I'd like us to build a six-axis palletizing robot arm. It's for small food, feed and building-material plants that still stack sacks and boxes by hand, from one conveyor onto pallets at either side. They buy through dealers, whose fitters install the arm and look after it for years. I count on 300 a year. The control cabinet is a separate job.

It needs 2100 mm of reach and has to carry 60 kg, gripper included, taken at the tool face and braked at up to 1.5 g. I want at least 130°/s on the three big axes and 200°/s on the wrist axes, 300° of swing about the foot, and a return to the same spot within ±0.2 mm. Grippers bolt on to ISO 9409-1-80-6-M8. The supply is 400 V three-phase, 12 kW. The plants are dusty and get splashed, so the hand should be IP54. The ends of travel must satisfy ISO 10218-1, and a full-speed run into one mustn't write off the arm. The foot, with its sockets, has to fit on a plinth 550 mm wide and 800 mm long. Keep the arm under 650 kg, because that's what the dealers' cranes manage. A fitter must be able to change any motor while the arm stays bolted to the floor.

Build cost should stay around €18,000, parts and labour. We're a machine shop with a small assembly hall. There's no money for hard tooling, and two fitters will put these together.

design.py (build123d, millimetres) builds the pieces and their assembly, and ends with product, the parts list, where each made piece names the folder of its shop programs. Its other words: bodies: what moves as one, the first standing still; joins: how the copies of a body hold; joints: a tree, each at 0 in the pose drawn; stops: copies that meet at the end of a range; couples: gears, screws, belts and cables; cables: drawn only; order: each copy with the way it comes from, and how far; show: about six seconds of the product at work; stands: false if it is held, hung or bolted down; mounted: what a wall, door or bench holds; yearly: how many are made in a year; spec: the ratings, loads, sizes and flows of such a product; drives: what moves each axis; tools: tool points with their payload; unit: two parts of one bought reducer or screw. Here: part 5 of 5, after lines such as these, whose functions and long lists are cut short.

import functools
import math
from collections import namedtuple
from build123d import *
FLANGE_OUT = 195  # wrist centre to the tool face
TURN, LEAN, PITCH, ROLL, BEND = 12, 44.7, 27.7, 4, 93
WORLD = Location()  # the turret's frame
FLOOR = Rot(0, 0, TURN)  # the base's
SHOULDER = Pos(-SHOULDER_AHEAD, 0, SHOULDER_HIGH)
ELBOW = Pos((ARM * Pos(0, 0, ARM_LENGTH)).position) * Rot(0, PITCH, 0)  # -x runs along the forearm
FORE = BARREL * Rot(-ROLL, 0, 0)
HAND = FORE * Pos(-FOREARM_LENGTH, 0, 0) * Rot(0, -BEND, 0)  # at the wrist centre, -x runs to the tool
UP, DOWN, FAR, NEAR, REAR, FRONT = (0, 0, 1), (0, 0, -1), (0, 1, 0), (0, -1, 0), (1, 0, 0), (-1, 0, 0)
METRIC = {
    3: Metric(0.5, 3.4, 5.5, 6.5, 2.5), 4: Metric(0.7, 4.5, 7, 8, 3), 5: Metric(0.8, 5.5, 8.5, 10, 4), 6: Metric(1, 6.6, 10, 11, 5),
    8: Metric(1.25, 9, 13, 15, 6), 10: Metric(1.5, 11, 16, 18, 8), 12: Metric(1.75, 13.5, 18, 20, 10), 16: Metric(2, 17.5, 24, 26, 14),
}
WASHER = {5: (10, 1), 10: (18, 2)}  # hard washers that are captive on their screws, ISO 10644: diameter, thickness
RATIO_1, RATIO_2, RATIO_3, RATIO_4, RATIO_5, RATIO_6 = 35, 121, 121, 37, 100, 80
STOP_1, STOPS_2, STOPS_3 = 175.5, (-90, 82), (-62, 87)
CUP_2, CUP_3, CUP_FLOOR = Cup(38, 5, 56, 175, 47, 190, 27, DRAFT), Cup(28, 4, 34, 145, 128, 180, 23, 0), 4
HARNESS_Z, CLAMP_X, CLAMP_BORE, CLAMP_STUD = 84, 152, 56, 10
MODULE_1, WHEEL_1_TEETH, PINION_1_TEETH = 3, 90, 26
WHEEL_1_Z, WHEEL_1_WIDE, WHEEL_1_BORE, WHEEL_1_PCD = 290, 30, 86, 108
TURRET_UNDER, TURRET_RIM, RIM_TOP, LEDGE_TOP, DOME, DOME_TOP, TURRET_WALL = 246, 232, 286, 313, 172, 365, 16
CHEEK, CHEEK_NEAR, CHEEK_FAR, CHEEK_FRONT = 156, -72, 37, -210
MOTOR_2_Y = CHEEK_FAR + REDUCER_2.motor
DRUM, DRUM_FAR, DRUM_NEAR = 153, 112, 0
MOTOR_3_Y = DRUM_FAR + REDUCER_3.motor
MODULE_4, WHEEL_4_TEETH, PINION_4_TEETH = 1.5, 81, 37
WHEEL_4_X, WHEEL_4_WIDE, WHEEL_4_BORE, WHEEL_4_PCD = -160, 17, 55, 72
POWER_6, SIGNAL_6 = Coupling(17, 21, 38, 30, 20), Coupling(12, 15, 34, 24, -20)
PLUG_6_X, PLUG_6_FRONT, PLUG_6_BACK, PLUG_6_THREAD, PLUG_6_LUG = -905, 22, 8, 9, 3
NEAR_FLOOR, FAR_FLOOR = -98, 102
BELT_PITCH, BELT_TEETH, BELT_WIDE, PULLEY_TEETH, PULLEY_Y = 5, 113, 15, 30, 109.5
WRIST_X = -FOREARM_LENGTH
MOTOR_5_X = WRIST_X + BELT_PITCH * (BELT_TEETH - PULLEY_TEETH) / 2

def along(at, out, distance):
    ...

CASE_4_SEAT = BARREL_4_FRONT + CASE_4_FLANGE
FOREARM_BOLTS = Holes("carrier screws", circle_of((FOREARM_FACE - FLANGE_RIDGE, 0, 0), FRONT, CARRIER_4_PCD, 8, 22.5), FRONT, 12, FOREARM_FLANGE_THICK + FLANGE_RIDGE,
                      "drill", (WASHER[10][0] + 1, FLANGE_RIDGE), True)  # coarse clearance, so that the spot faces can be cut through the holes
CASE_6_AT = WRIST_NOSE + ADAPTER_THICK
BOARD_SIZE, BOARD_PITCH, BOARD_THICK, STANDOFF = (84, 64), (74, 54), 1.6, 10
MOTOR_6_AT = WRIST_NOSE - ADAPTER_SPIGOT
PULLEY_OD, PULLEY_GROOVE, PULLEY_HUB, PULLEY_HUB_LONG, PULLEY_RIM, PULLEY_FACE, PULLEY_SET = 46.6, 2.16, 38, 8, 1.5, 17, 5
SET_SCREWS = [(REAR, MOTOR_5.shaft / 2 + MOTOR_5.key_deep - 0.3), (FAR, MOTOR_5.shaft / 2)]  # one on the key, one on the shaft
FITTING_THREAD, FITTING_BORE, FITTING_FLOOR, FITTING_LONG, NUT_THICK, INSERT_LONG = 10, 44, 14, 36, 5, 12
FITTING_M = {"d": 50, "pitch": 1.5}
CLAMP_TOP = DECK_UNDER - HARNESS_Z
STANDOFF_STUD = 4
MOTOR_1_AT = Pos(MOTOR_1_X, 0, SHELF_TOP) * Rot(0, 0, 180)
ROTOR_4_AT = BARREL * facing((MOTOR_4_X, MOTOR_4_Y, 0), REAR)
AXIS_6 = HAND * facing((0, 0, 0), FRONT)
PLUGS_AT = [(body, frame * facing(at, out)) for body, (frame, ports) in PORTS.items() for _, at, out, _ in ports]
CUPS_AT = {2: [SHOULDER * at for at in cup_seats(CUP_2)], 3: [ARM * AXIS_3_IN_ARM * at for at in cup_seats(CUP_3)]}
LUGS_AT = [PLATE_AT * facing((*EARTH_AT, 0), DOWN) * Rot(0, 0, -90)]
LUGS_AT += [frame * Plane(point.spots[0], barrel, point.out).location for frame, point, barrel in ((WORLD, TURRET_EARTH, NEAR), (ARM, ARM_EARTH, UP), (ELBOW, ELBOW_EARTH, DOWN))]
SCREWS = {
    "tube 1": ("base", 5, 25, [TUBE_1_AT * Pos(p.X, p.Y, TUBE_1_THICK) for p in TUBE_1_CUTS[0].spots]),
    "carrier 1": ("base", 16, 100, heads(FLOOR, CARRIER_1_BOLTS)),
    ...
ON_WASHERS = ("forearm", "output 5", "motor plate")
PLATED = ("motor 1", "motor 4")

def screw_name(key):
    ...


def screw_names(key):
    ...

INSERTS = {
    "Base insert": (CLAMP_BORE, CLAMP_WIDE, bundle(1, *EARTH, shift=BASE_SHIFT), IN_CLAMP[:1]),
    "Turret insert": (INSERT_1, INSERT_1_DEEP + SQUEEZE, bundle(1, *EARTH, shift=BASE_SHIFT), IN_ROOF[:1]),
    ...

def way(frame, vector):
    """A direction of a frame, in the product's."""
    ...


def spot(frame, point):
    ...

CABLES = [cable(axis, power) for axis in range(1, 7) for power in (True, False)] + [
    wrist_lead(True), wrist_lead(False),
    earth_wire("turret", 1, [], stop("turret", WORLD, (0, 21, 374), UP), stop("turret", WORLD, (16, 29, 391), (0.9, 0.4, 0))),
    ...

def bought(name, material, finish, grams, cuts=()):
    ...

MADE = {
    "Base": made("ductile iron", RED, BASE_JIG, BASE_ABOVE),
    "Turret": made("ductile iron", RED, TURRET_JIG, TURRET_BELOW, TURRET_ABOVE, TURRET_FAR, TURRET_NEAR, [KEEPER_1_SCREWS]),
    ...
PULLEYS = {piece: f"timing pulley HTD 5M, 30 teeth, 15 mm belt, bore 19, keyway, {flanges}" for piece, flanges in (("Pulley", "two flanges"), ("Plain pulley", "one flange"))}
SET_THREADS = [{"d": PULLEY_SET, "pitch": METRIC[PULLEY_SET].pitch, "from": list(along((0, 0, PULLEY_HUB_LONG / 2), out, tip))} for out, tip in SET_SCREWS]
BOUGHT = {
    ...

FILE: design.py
    **{screw_name(key): {"bought": "ISO4762 M{}x{}".format(*SCREWS[key][1:3]), "finish": "zinc steel"} for key in PLATED},
    **{screw_name(key): {**bought(f"socket cap screw M{d}x{length}, class 10.9, with captive washer {WASHER[d][0]} x {WASHER[d][1]}, ISO 10644", "steel", "black steel", round(d * d * (length + 2 * d) / 150)),
                         "threads": [{"male": True, "d": d, "pitch": METRIC[d].pitch, "from": [0, 0, 0], "to": [0, 0, WASHER[d][1] - length]}]}
       for key, (_, d, length, _) in SCREWS.items() if key in ON_WASHERS},
    **{piece: {**bought(name, "aluminium 6061", "aluminium", 90),
               "threads": [{**t, "male": False, "to": list(along((0, 0, PULLEY_HUB_LONG / 2), out, PULLEY_HUB / 2))} for t, (out, _) in zip(SET_THREADS, SET_SCREWS)]} for piece, name in PULLEYS.items()},
    **{f"{piece} set screws": {**bought(name, "steel 45H", "black steel", 1.5),
                               "threads": [{**t, "male": True, "to": list(along(t["from"], out, 6))} for t, (out, _) in zip(SET_THREADS, SET_SCREWS)]} for piece, name in PULLEYS.items()},

    "Belt": {**bought(f"timing belt round-tooth 5 mm, 15 wide, endless, {BELT_PITCH * BELT_TEETH} long, {BELT_TEETH} teeth", "rubber", "black rubber", 29), "flexible": True},
    **{f"{kind} fitting": {**bought(f"{words} conduit fitting NW48, M50x1.5, IP66", "PA6", "black plastic", 60), "threads": [{"male": True, **FITTING_M, "from": [0, 0, 0], "to": [0, 0, -FITTING_THREAD]}]}
       for kind, words in (("Conduit", "straight push-in"), ("Swivel", "swivelling"))},
    "Lock nut": {**bought("hex lock nut M50x1.5, 60 across flats, 5 high", "brass", "nickel", 48), "threads": [{"male": False, **FITTING_M, "from": [0, 0, 0], "to": [0, 0, NUT_THICK]}]},
    **{f"{link} conduit": bought(f"protective conduit NW48, 54 outside, cut to {long}", "PA12", "black plastic", round(0.18 * long)) for link, long in (("Shoulder", 470), ("Elbow", 525))},
    **{name: bought(f"split multi-hole sealing insert {outer} x {long}, {len(cables)} holes", "rubber NBR", "black rubber", round(0.0008 * outer * outer * long)) for name, (outer, long, cables, _) in INSERTS.items()},
    **{name: {**bought(f"{words} {kind}", "PA6", "black plastic", round(0.06 * c.body ** 2)), "threads": [{"d": c.thread, "pitch": 1, **thread}]}
       for link, c, words in (("Wrist", POWER_6, "power connector M17x1, 6 pins and earth, 630 V 14 A,"), ("Encoder", SIGNAL_6, "signal connector M12x1, A-coded, 8 pins, 30 V 2 A,"))
       for name, kind, thread in ((f"{link} connector", "socket with fixing foot", {"male": True, "from": [PLUG_6_BACK, 0, c.body / 2 + 1], "to": [PLUG_6_BACK + PLUG_6_THREAD, 0, c.body / 2 + 1]}),
                                  (f"{link} plug", "straight plug", {"male": False, "from": [0, 0, 0], "to": [0, 0, PLUG_6_THREAD + 1]}))},
    "Lead clip": bought("rubber-lined cable clip for two cables of 4.8 mm, band 9, hole 3.4", "steel", "zinc steel", 4),
    "Grease plug": {**bought("taper screw plug DIN906 M10x1, hexagon socket 5", "steel", "black steel", 4), "threads": [{"male": True, "d": 10, "pitch": 1, "from": [0, 0, -0.5], "to": [0, 0, -8.5]}]},
    "Harness clamp": {**bought(f"cable clamp {CLAMP_BORE} mm with M6 stud", "steel", "zinc steel", 71),
                      "threads": [{"male": True, "d": 6, "pitch": 1, "from": [0, 0, CLAMP_TOP], "to": [0, 0, CLAMP_TOP + CLAMP_STUD]}]},
    "Earth lug": bought("earth ring lug M5, 2.5 mm2, with captive toothed lock washer", "copper", "tin", 4),
    "Power socket": bought("heavy-duty bulkhead connector 24B, 6 pins of 70 A, 3 of 40 A, 24 of 16 A and earth, 500 V", "aluminium", "grey paint", 330),
    "Signal socket": bought("heavy-duty bulkhead connector 16B, 40 pins, 250 V 10 A", "aluminium", "grey paint", 240),
    "Standoff": {**bought("hexagon standoff M3x10, male and female", "brass", "brass", 2),
                 "threads": [{"male": True, "d": 3, "pitch": 0.5, "from": [0, 0, 0], "to": [0, 0, -STANDOFF_STUD]},
                             {"male": False, "d": 3, "pitch": 0.5, "from": [0, 0, STANDOFF], "to": [0, 0, STANDOFF - 7]}]},
}


def copies(*names):
    """Copy names; a name without a number is the first copy."""
    return [name if name.rpartition("-")[2].isdigit() else name + "-1" for name in names]


def motor_case(piece):
    return [f"{piece} {part}-1" for part in ("stator", "brake", "encoder")]


def every(piece):
    return [f"{name}-1" for name in BOUGHT if name.startswith(piece + " ")]


BODIES = {
    "base": copies("Base"),
    "turret": copies("Turret", "Reducer 1 case", "O-ring 320x3", "Dowel 10x24", "Bearing 1 outer ring", "Seal 70x90", "Reducer 2 case", "O-ring 236x3", "Seal 50x72", "Harness bracket", "Stop dog",
                     "Stop cup 2-1", "Stop cup 2-2", "Turret keeper",
                     "O-ring 130x3-1", "O-ring 130x3-2", "Earth lug-2", "Conduit fitting-1", "Lock nut-1", "Shoulder conduit", "Turret insert", "Shoulder insert-1") + motor_case("Motor 1") + motor_case("Motor 2"),
    "centre gear 1": copies("Reducer 1 sun gear", "Wheel 1", "Bearing 1 inner ring"),
    "rotor 1": copies("Motor 1 rotor", "Pinion 1", "End washer 1"),
    "rotor 2": copies("Motor 2 rotor", "Reducer 2 input gear"),
    "upper arm": copies("Upper arm", "Reducer 2 carrier", "Reducer 3 carrier", "O-ring 155x3", "O-ring 110x3", "Dowel 12x24-1", "Dowel 12x24-2", "Shoulder cover", "Elbow cover", "Earth lug-3",
                        "Stop cup 3-1", "Stop cup 3-2", "Swivel fitting-1", "Swivel fitting-2", "Lock nut-3", "Lock nut-4", "Shoulder insert-2", "Elbow insert-1"),
    "elbow": copies("Elbow housing", "Reducer 3 case", "O-ring 187x3", "Seal 50x72-2", "Reducer 4 case", "O-ring 169x2", "Bearing 4 outer ring", "Seal 40x52", "Collar", "Seal 160x180",
                    "O-ring 130x3-3", "O-ring 116x3", "O-ring 174x1.5", "Harness bracket-2", "Earth lug-4", "Conduit fitting-2", "Lock nut-2", "Elbow conduit", "Elbow insert-2",
                    "Barrel insert", "Barrel keeper", "Reducer 4 rollers") + motor_case("Motor 3") + motor_case("Motor 4"),
    "rotor 3": copies("Motor 3 rotor", "Reducer 3 input gear"),
    "centre gear 4": copies("Reducer 4 sun gear", "Wheel 4", "Bearing 4 inner ring"),
    "rotor 4": copies("Motor 4 rotor", "Pinion 4", "End washer 4"),
    "forearm": copies("Forearm", "Reducer 4 carrier", "Dowel 8x18", "Cable tube 4", "O-ring 45x2", "O-ring 14x2", "Cable cover", "Belt cover", "Motor plate", "Belt", "Reducer 5 case", "Wrist pivot",
                      "Bearing 5 inner ring", "Hatch cover", "Forearm clamp", "Forearm clamp cap", "Forearm insert", "Pivot insert", "Lead guide",
                      "Wrist connector", "Wrist plug", "Encoder connector", "Encoder plug") + motor_case("Motor 5"),
    "input 5": copies("Reducer 5 wave generator", "Plain pulley", "Plain pulley set screws"),
    "rotor 5": copies("Motor 5 rotor", "Pulley", "Pulley set screws"),
    "wrist": copies("Wrist body", "Reducer 5 output", "Dowel 6x14-1", "Bearing 5 outer ring", "Motor adapter", "O-ring 54x1.5", "O-ring 105x2", "Reducer 6 case", "Lead bracket", "Lead clip") + motor_case("Motor 6"),
    "rotor 6": copies("Motor 6 rotor", "Reducer 6 wave generator"),
    "flange": copies("Tool flange", "Reducer 6 output", "Dowel 6x14-2", "O-ring 16x2"),
}
for fastening, (carried_by, *_) in SCREWS.items():
    BODIES[carried_by] += screw_names(fastening)
for number, (carried_by, _) in enumerate(PLUGS_AT, 1):
    BODIES[carried_by].append(f"Grease plug-{number}")


def hinge(name, on, moves, frame, at, axis, limits=None):
    return {"name": name, "type": "hinge", "on": on, "moves": moves, "at": spot(frame, at), "axis": way(frame, axis), **({"range": [round(v, 1) for v in limits]} if limits else {})}


def put(names, frame, out, travel):
    return {"put": copies(*names), "from": way(frame, out), "travel": travel}


def group(name, frame, out, travel):
    return {"put": ["@" + name], "from": way(frame, out), "travel": travel}


def tighten(key):
    _, _, length, places = SCREWS[key]
    return put(screw_names(key), places[0], UP, length + 2)


def trip(frame, move):
    return [round(v, 3) for v in (frame * Pos(move)).position - frame.position]


def out_of_flute(name, at):
    """A screw of the forearm's flange is laid into its flute from the side."""
    return {"put": [name], "path": [trip(FORE, (-SCREWS["forearm"][2] - 5, 0, 0)), trip(FORE, (0, 1.7 * at.Y, 1.7 * at.Z))]}


def built(name, first, *steps):
    return {"group": name, "steps": [{"put": copies(*first)}, *steps]}


def plugs(link):
    return [put([f"Grease plug-{n}"], place, UP, 12) for n, (body, place) in enumerate(PLUGS_AT, 1) if body == link]


def panel(name, fitting, number, insert):
    """A hub cover with its conduit fitting and insert."""
    return built(f"panel {number}", [name], put([fitting], WORLD, FAR, 15), put([f"Lock nut-{number}"], WORLD, NEAR, 10), put([insert], WORLD, FAR, 40))


def bracketing(number, key, frame):
    """A harness bracket is screwed on before its fitting covers the screws."""
    return [put([f"Harness bracket-{number}"], frame, UP, 120), tighten(key), put([f"Conduit fitting-{number}"], WORLD, FAR, 50),
            {"put": [f"Lock nut-{number}"], "path": [trip(WORLD, (0, -8, 0)), trip(frame, (0, 0, 420))]}]


def cupping(axis):
    """The crush cups of an axis, each with its screw."""
    return [put([name], at, UP, CUP_2.long + 20) for k, (at, screw) in enumerate(zip(CUPS_AT[axis], screw_names(f"stop cups {axis}")), 1) for name in (f"Stop cup {axis}-{k}", screw)]


def earthing(number, key):
    return [put([f"Earth lug-{number}"], LUGS_AT[number - 1], UP, 8), tighten(key)]


ORDER = [
    # base and axis 1
    {"put": ["Base-1"]}, built("harness clamp", ["Harness clamp"], put(["Base insert"], FLOOR, REAR, 25)), group("harness clamp", WORLD, DOWN, 150), *plugs("base"),
    put(["Stop lever"], WORLD, UP, 35), tighten("stop lever"),
    put(["O-ring 265x3", "O-ring 68x2"], WORLD, UP, 10), put(["Cable tube 1"], WORLD, UP, 20), tighten("tube 1"), put(["Cable liner"], WORLD, UP, 175),
    built("reducer 1", every("Reducer 1"), put(["Dowel 12x30"], WORLD, DOWN, 20), put(["Dowel 10x24"], WORLD, UP, 20), put(["O-ring 320x3"], WORLD, UP, 90)),
    group("reducer 1", WORLD, UP, 220), tighten("carrier 1"),
    put(["Wheel 1"], WORLD, UP, 90), tighten("wheel 1"), put(every("Bearing 1"), WORLD, UP, 50),
    built("turret", ["Turret"], put(["Seal 70x90"], WORLD, DOWN, 110), put(["Stop dog"], WORLD, DOWN, 25), tighten("stop dog"), *cupping(2)), group("turret", WORLD, UP, 130), tighten("turret"),
    # The harness is pulled up through axis 1 now, while the keeper's screws can be reached.
    put(["Turret insert"], WORLD, UP, 20), put(["Turret keeper"], WORLD, UP, 10), tighten("turret keeper"), *bracketing(1, "turret bracket", WORLD),
    built("drive 1", every("Motor 1"), put(["Pinion 1"], WORLD, DOWN, 80), put(["End washer 1"], WORLD, DOWN, 30), tighten("pinion 1")),
    put(["O-ring 130x3-1"], WORLD, UP, 5), group("drive 1", WORLD, UP, 110), tighten("motor 1"),
    # axis 2
    built("reducer 2", every("Reducer 2"), put(["O-ring 236x3"], WORLD, NEAR, 110), put(["O-ring 155x3"], WORLD, FAR, 10), put(["Dowel 12x24-1"], WORLD, FAR, 15)),
    group("reducer 2", WORLD, FAR, 120), tighten("case 2"), put(["Seal 50x72-1", "O-ring 130x3-2"], WORLD, NEAR, 30),
    put(every("Motor 2"), WORLD, NEAR, 90), tighten("motor 2"), tighten("input 2"), *plugs("turret"),
    built("upper arm", ["Upper arm"], *cupping(3), *plugs("upper arm")),
    group("upper arm", WORLD, FAR, 60), tighten("carrier 2"),
    # elbow, on the bench
    built("reducer 3", every("Reducer 3"), put(["O-ring 187x3"], WORLD, NEAR, 90), put(["O-ring 110x3"], WORLD, FAR, 10), put(["Dowel 12x24-2"], WORLD, FAR, 15)),
    # The sun gear comes loose with its reducer. It stands on the press's anvil for its bearing, and is then slid into mesh.
    built("centre gear 4", ["Reducer 4 sun gear"], put(["Wheel 4"], FORE, REAR, 40), tighten("wheel 4"), put(every("Bearing 4"), FORE, REAR, 15)),
    built("reducer 4", ["Reducer 4 case", "Reducer 4 carrier", "Reducer 4 rollers"], put(["O-ring 169x2"], FORE, REAR, 80),
          put(["O-ring 174x1.5", "O-ring 45x2", "O-ring 14x2"], FORE, FRONT, 30), group("centre gear 4", FORE, REAR, 60)),
    built("collar", ["Collar"], put(["Seal 160x180"], FORE, REAR, 20)),
    built("drive 4", every("Motor 4"), put(["Pinion 4"], FORE, FRONT, 55), put(["End washer 4"], FORE, FRONT, 12), tighten("pinion 4")),
    built("elbow", ["Elbow housing"], group("reducer 3", WORLD, FAR, 100), tighten("case 3"), put(["Seal 50x72-2", "O-ring 130x3-3"], WORLD, NEAR, 30),
          put(["Seal 40x52"], FORE, FRONT, 110), group("reducer 4", FORE, FRONT, 100), group("collar", FORE, FRONT, 30), tighten("collar"),
          put(["Cable tube 4"], FORE, FRONT, 145), tighten("tube 4"), put(["Dowel 8x18"], FORE, FRONT, 15), *bracketing(2, "elbow bracket", ELBOW), put(["O-ring 116x3"], FORE, REAR, 5),
          group("drive 4", FORE, REAR, 70), tighten("motor 4"),
          put(every("Motor 3"), WORLD, NEAR, 260), tighten("motor 3"), tighten("input 3"), *plugs("elbow")),
    group("elbow", WORLD, NEAR, 60), tighten("carrier 3"),
    # forearm and wrist, on the bench; the pulleys are locked before their drives go in.
    # Motor 6's leads are fed out through bearing and pivot and laid into the guide's slit; the pivot is turned twice round to coil them, and then screwed down.
    built("drive 5", every("Motor 5"), put(["Motor plate"], FORE, FAR, 45), tighten("motor 5"), put(["Pulley", "Pulley set screws"], FORE, FAR, 35)),
    built("reducer 5", every("Reducer 5"), put(["Plain pulley", "Plain pulley set screws"], FORE, FAR, 35)),
    # The diamond dowels are pressed to their shoulders on an anvil, with their relief toward the axis, and slide into the blind holes of the reducers' outputs.
    built("wrist body", ["Wrist body"], put(["Dowel 6x14-1"], FORE, FAR, 15)), built("tool flange", ["Tool flange"], put(["Dowel 6x14-2"], HAND, REAR, 15)),
    built("drive 6", ["Motor adapter"], put(["O-ring 54x1.5"], HAND, REAR, 5), put(every("Motor 6"), HAND, REAR, 35), tighten("motor 6"),
          put(["Lead bracket"], HAND, NEAR, 20), tighten("lead bracket"), put(["Lead clip"], HAND, NEAR, 10), tighten("lead clip")),
    built("reducer 6", every("Reducer 6"), put(["O-ring 105x2"], HAND, REAR, 15), put(["O-ring 16x2"], HAND, FRONT, 5)),
    built("pivot", ["Wrist pivot"], put(["Lead guide"], FORE, FAR, 10), tighten("lead guide")),
    built("forearm", ["Forearm"], *plugs("forearm"),
          group("wrist body", HAND, FRONT, 160), group("reducer 5", FORE, FAR, 75), tighten("case 5"), tighten("output 5"),
          group("drive 5", FORE, FAR, 215),
          # The belt is hung on the motor's pulley and slid over the plain one; the motor plate is then drawn back to tighten it.
          {"put": ["Belt-1"], "in_place": "wound"}, tighten("motor plate"),
          group("drive 6", HAND, FRONT, 155), group("reducer 6", HAND, FRONT, 30), tighten("case 6"), tighten("generator 6"),
          group("tool flange", HAND, FRONT, 15), tighten("tool flange"),
          put(every("Bearing 5"), FORE, NEAR, 45), group("pivot", FORE, NEAR, 85), tighten("pivot"),
          put(["Pivot insert", "Wrist connector", "Encoder connector"], FORE, NEAR, 40), tighten("connectors")),
    group("forearm", FORE, FRONT, 20), *[out_of_flute(name, at) for name, at in zip(screw_names("forearm"), FOREARM_BOLTS.spots)],
    # harness, covers and connector plate
    put(["Barrel insert"], ELBOW, REAR, 20), put(["Barrel keeper"], ELBOW, REAR, 10), tighten("barrel keeper"), put(["Shoulder insert-1", "Elbow insert-2"], WORLD, FAR, 40),
    # The forearm's cables are hooked out through the hatch, clamped to its cover in the open, and drawn on through the fork as the cover goes on.
    built("hatch cover", ["Forearm clamp"], put(["Forearm insert"], FORE, NEAR, 25), put(["Forearm clamp cap"], FORE, NEAR, 25), put(["Hatch cover"], FORE, FAR, 10), tighten("forearm clamp")),
    group("hatch cover", FORE, FAR, 50), tighten("hatch cover"), put(["Wrist plug", "Encoder plug"], FORE, REAR, 12),
    *earthing(2, "turret earth"), *earthing(3, "arm earth"), *earthing(4, "elbow earth"),
    panel("Shoulder cover", "Swivel fitting-1", 3, "Shoulder insert-2"), panel("Elbow cover", "Swivel fitting-2", 4, "Elbow insert-1"),
    group("panel 3", WORLD, FAR, 15), group("panel 4", WORLD, FAR, 15), tighten("hub covers"), put(["Shoulder conduit", "Elbow conduit"], WORLD, FAR, 25),
    put(["Cable cover"], FORE, NEAR, 15), tighten("cable cover"), put(["Belt cover"], FORE, FAR, 25), tighten("belt cover"),
    built("connector plate", ["Connector plate"], put(["Power socket", "Signal socket"], FLOOR, REAR, 20), tighten("sockets"), *earthing(1, "plate earth")),
    put(["Plate gasket"], FLOOR, REAR, 10), group("connector plate", FLOOR, REAR, 30), tighten("connector plate"),
    built("battery lid", ["Battery lid"], put([f"Standoff-{n}" for n in range(1, 5)], FLOOR, FRONT, 8), put(["Battery board"], FLOOR, FRONT, 10), tighten("board")),
    put(["Lid gasket"], FLOOR, REAR, 5), group("battery lid", FLOOR, REAR, 35), tighten("battery lid"),
]
FOLD = LEAN - PITCH  # how far the forearm stands down from square to the upper arm
RANGES = {"axis 1": (TURN - STOP_1, TURN + STOP_1), "axis 2": [end - LEAN for end in STOPS_2], "axis 3": [end + FOLD for end in STOPS_3]}
MEETING = {"axis 1": [("Stop dog", "Stop lever")] * 2, "axis 2": [(f"Stop cup 2-{k}", "Upper arm") for k in (2, 1)], "axis 3": [(f"Stop cup 3-{k}", "Elbow housing") for k in (2, 1)]}


def pose(turn, lean, fold, roll, tool):
    return {"axis 1": TURN + turn, "axis 2": round(lean - LEAN, 1), "axis 3": round(FOLD - fold, 1), "axis 4": ROLL + roll, "axis 5": round(BEND - 90 - (lean - fold), 1), "axis 6": tool}


product = {
    "name": "LJ2100-60 six-axis palletizing robot arm",
    "yearly": 300,
    "pieces": {**{name: {"folder": name.lower().replace(" ", "_"), **entry} for name, entry in MADE.items()}, **BOUGHT},
    "bodies": BODIES,
    "joins": [[*copies(a, b), how] for a, b, how in [
        ("Seal 70x90", "Turret", "press"), ("Seal 50x72-1", "Turret", "press"), ("Seal 50x72-2", "Elbow housing", "press"), ("Seal 40x52", "Elbow housing", "press"), ("Seal 160x180", "Collar", "press"),
        ("Bearing 1 inner ring", "Reducer 1 sun gear", "press"), ("Bearing 4 inner ring", "Reducer 4 sun gear", "press"), ("Bearing 5 outer ring", "Wrist body", "press"),
        ("Dowel 12x30", "Reducer 1 carrier", "press"), ("Dowel 10x24", "Reducer 1 case", "press"), ("Dowel 12x24-1", "Reducer 2 carrier", "press"), ("Dowel 12x24-2", "Reducer 3 carrier", "press"),
        ("Dowel 8x18", "Reducer 4 carrier", "press"), ("Dowel 6x14-1", "Wrist body", "press"), ("Dowel 6x14-2", "Tool flange", "press"),
        ("Base insert", "Harness clamp", "press"), ("Turret insert", "Turret", "press"), ("Barrel insert", "Elbow housing", "press"), ("Forearm insert", "Forearm clamp", "clamp"),
        ("Pivot insert", "Wrist pivot", "press"), ("Shoulder insert-1", "Conduit fitting-1", "press"), ("Shoulder insert-2", "Swivel fitting-1", "press"),
        ("Elbow insert-1", "Swivel fitting-2", "press"), ("Elbow insert-2", "Conduit fitting-2", "press"),
        ("Shoulder conduit", "Conduit fitting-1", "press"), ("Elbow conduit", "Conduit fitting-2", "press"), ("Cable liner", "Base", "rests")]],
    # Axes 1 to 3 end at their stops, and the controller's limits lie just inside them; axis 3 opens far enough to stretch the arm to its full reach.
    "joints": [
        hinge("axis 1", "base", "turret", WORLD, (0, 0, TURRET_UNDER - 16), UP, RANGES["axis 1"]),
        hinge("axis 2", "turret", "upper arm", SHOULDER, (0, CHEEK_FAR, 0), FAR, RANGES["axis 2"]),
        hinge("axis 3", "upper arm", "elbow", ELBOW, (0, DRUM_FAR, 0), FAR, RANGES["axis 3"]),
        hinge("axis 4", "elbow", "forearm", FORE, (CASE_4_SEAT, 0, 0), REAR, (ROLL - 175, ROLL + 175)),
        hinge("axis 5", "forearm", "wrist", HAND, (0, 0, 0), FAR, (BEND - 105, BEND + 105)),
        hinge("axis 6", "wrist", "flange", AXIS_6, (0, 0, CASE_6_AT + 37), UP, (-360, 360)),
        hinge("centre gear 1", "turret", "centre gear 1", WORLD, (0, 0, WHEEL_1_Z), UP),
        hinge("rotor 1", "turret", "rotor 1", MOTOR_1_AT, (0, 0, 0), UP),
        hinge("rotor 2", "turret", "rotor 2", SHOULDER, (0, MOTOR_2_Y, 0), FAR),
        hinge("rotor 3", "elbow", "rotor 3", ELBOW, (0, MOTOR_3_Y, 0), FAR),
        hinge("centre gear 4", "elbow", "centre gear 4", FORE, (WHEEL_4_X, 0, 0), REAR),
        hinge("rotor 4", "elbow", "rotor 4", ROTOR_4_AT, (0, 0, 0), UP),
        hinge("input 5", "forearm", "input 5", FORE, (WRIST_X, FAR_FLOOR, 0), FAR),
        hinge("rotor 5", "forearm", "rotor 5", FORE, (MOTOR_5_X, FAR_FLOOR, 0), FAR),
        hinge("rotor 6", "wrist", "rotor 6", AXIS_6, (0, 0, MOTOR_6_AT), UP),
    ],
    "stops": [{"joint": joint, "at": round(end, 1), "between": copies(*pair)} for joint, ends in RANGES.items() for end, pair in zip(ends, MEETING[joint])],
    # A cycloidal input turns in its case as the carrier does, a strain wave input against its output. The cases of axes 1 and 3 are the parts that move.
    "couples": [
        {"follows": "centre gear 1", "drive": "axis 1", "ratio": -RATIO_1, "between": copies("Reducer 1 sun gear", "Reducer 1 carrier"), "unit": True},
        {"follows": "rotor 1", "drive": "centre gear 1", "ratio": -WHEEL_1_TEETH / PINION_1_TEETH, "between": copies("Pinion 1", "Wheel 1")},
        {"follows": "rotor 2", "drive": "axis 2", "ratio": RATIO_2, "between": copies("Reducer 2 input gear", "Reducer 2 carrier"), "unit": True},
        {"follows": "rotor 3", "drive": "axis 3", "ratio": -RATIO_3, "between": copies("Reducer 3 input gear", "Reducer 3 carrier"), "unit": True},
        {"follows": "centre gear 4", "drive": "axis 4", "ratio": RATIO_4, "between": copies("Reducer 4 sun gear", "Reducer 4 carrier"), "unit": True},
        {"follows": "rotor 4", "drive": "centre gear 4", "ratio": -WHEEL_4_TEETH / PINION_4_TEETH, "between": copies("Pinion 4", "Wheel 4")},
        {"follows": "input 5", "drive": "axis 5", "ratio": -RATIO_5, "between": copies("Reducer 5 wave generator", "Reducer 5 output"), "unit": True},
        {"follows": "rotor 5", "drive": "input 5", "between": copies("Pulley", "Plain pulley"), "belt": "Belt-1"},
        {"follows": "rotor 6", "drive": "axis 6", "ratio": -RATIO_6, "between": copies("Reducer 6 wave generator", "Reducer 6 output"), "unit": True},
    ],
    # rated: the motor's torque x ratio x 0.8 (0.75 in strain wave gears), or the reducer's rating where that is less; peak: the lesser of what the reducer bears and the motor gives
    "drives": [{"joint": f"axis {n}", "by": [f"Motor {n} stator-1", f"Motor {n} rotor-1"], "rated": rated, "peak": peak, "speed": speed, "brake": True}
               for n, rated, peak, speed in [(1, 3000, 7500, 148), (2, 3380, 8400, 148), (3, 1600, 4000, 148), (4, 385, 1000, 222), (5, 240, 568, 222), (6, 114, 304, 222)]],
    "tools": [{"on": "Tool flange-1", "at": spot(AXIS_6, (0, 0, FLANGE_OUT)), "payload_kg": 60}],
    "cables": CABLES,
    "order": ORDER,
    "show": [{"move": pose(-70, -10, 20, 0, 0), "seconds": 1.3}, {"move": pose(-70, -28, 35, 0, 0), "seconds": 0.7}, {"move": pose(-70, -8, 5, 0, 0), "seconds": 0.7},
             {"move": pose(20, -15, -28, 45, 90), "seconds": 0.9}, {"move": pose(110, -35, -15, 0, 180), "seconds": 0.9}, {"move": pose(110, -58, -8, 0, 180), "seconds": 0.7},
             {"move": pose(110, -25, -10, 0, 180), "seconds": 0.7}, {"move": {f"axis {n}": 0 for n in range(1, 7)}, "seconds": 1.3}],
    "stands": False,
    "mounted": ["Base-1"],
    "spec": {"grams": 527000, "volts": 400, "watts": 12000, "mates": [["Tool flange-1", "PCD 80"]],
             "loads": [{"on": "Tool flange-1", "newtons": 1500, "way": list(DOWN), "at": spot(AXIS_6, (0, 0, FLANGE_OUT))}]},  # the payload, braked at 1.5 g
}
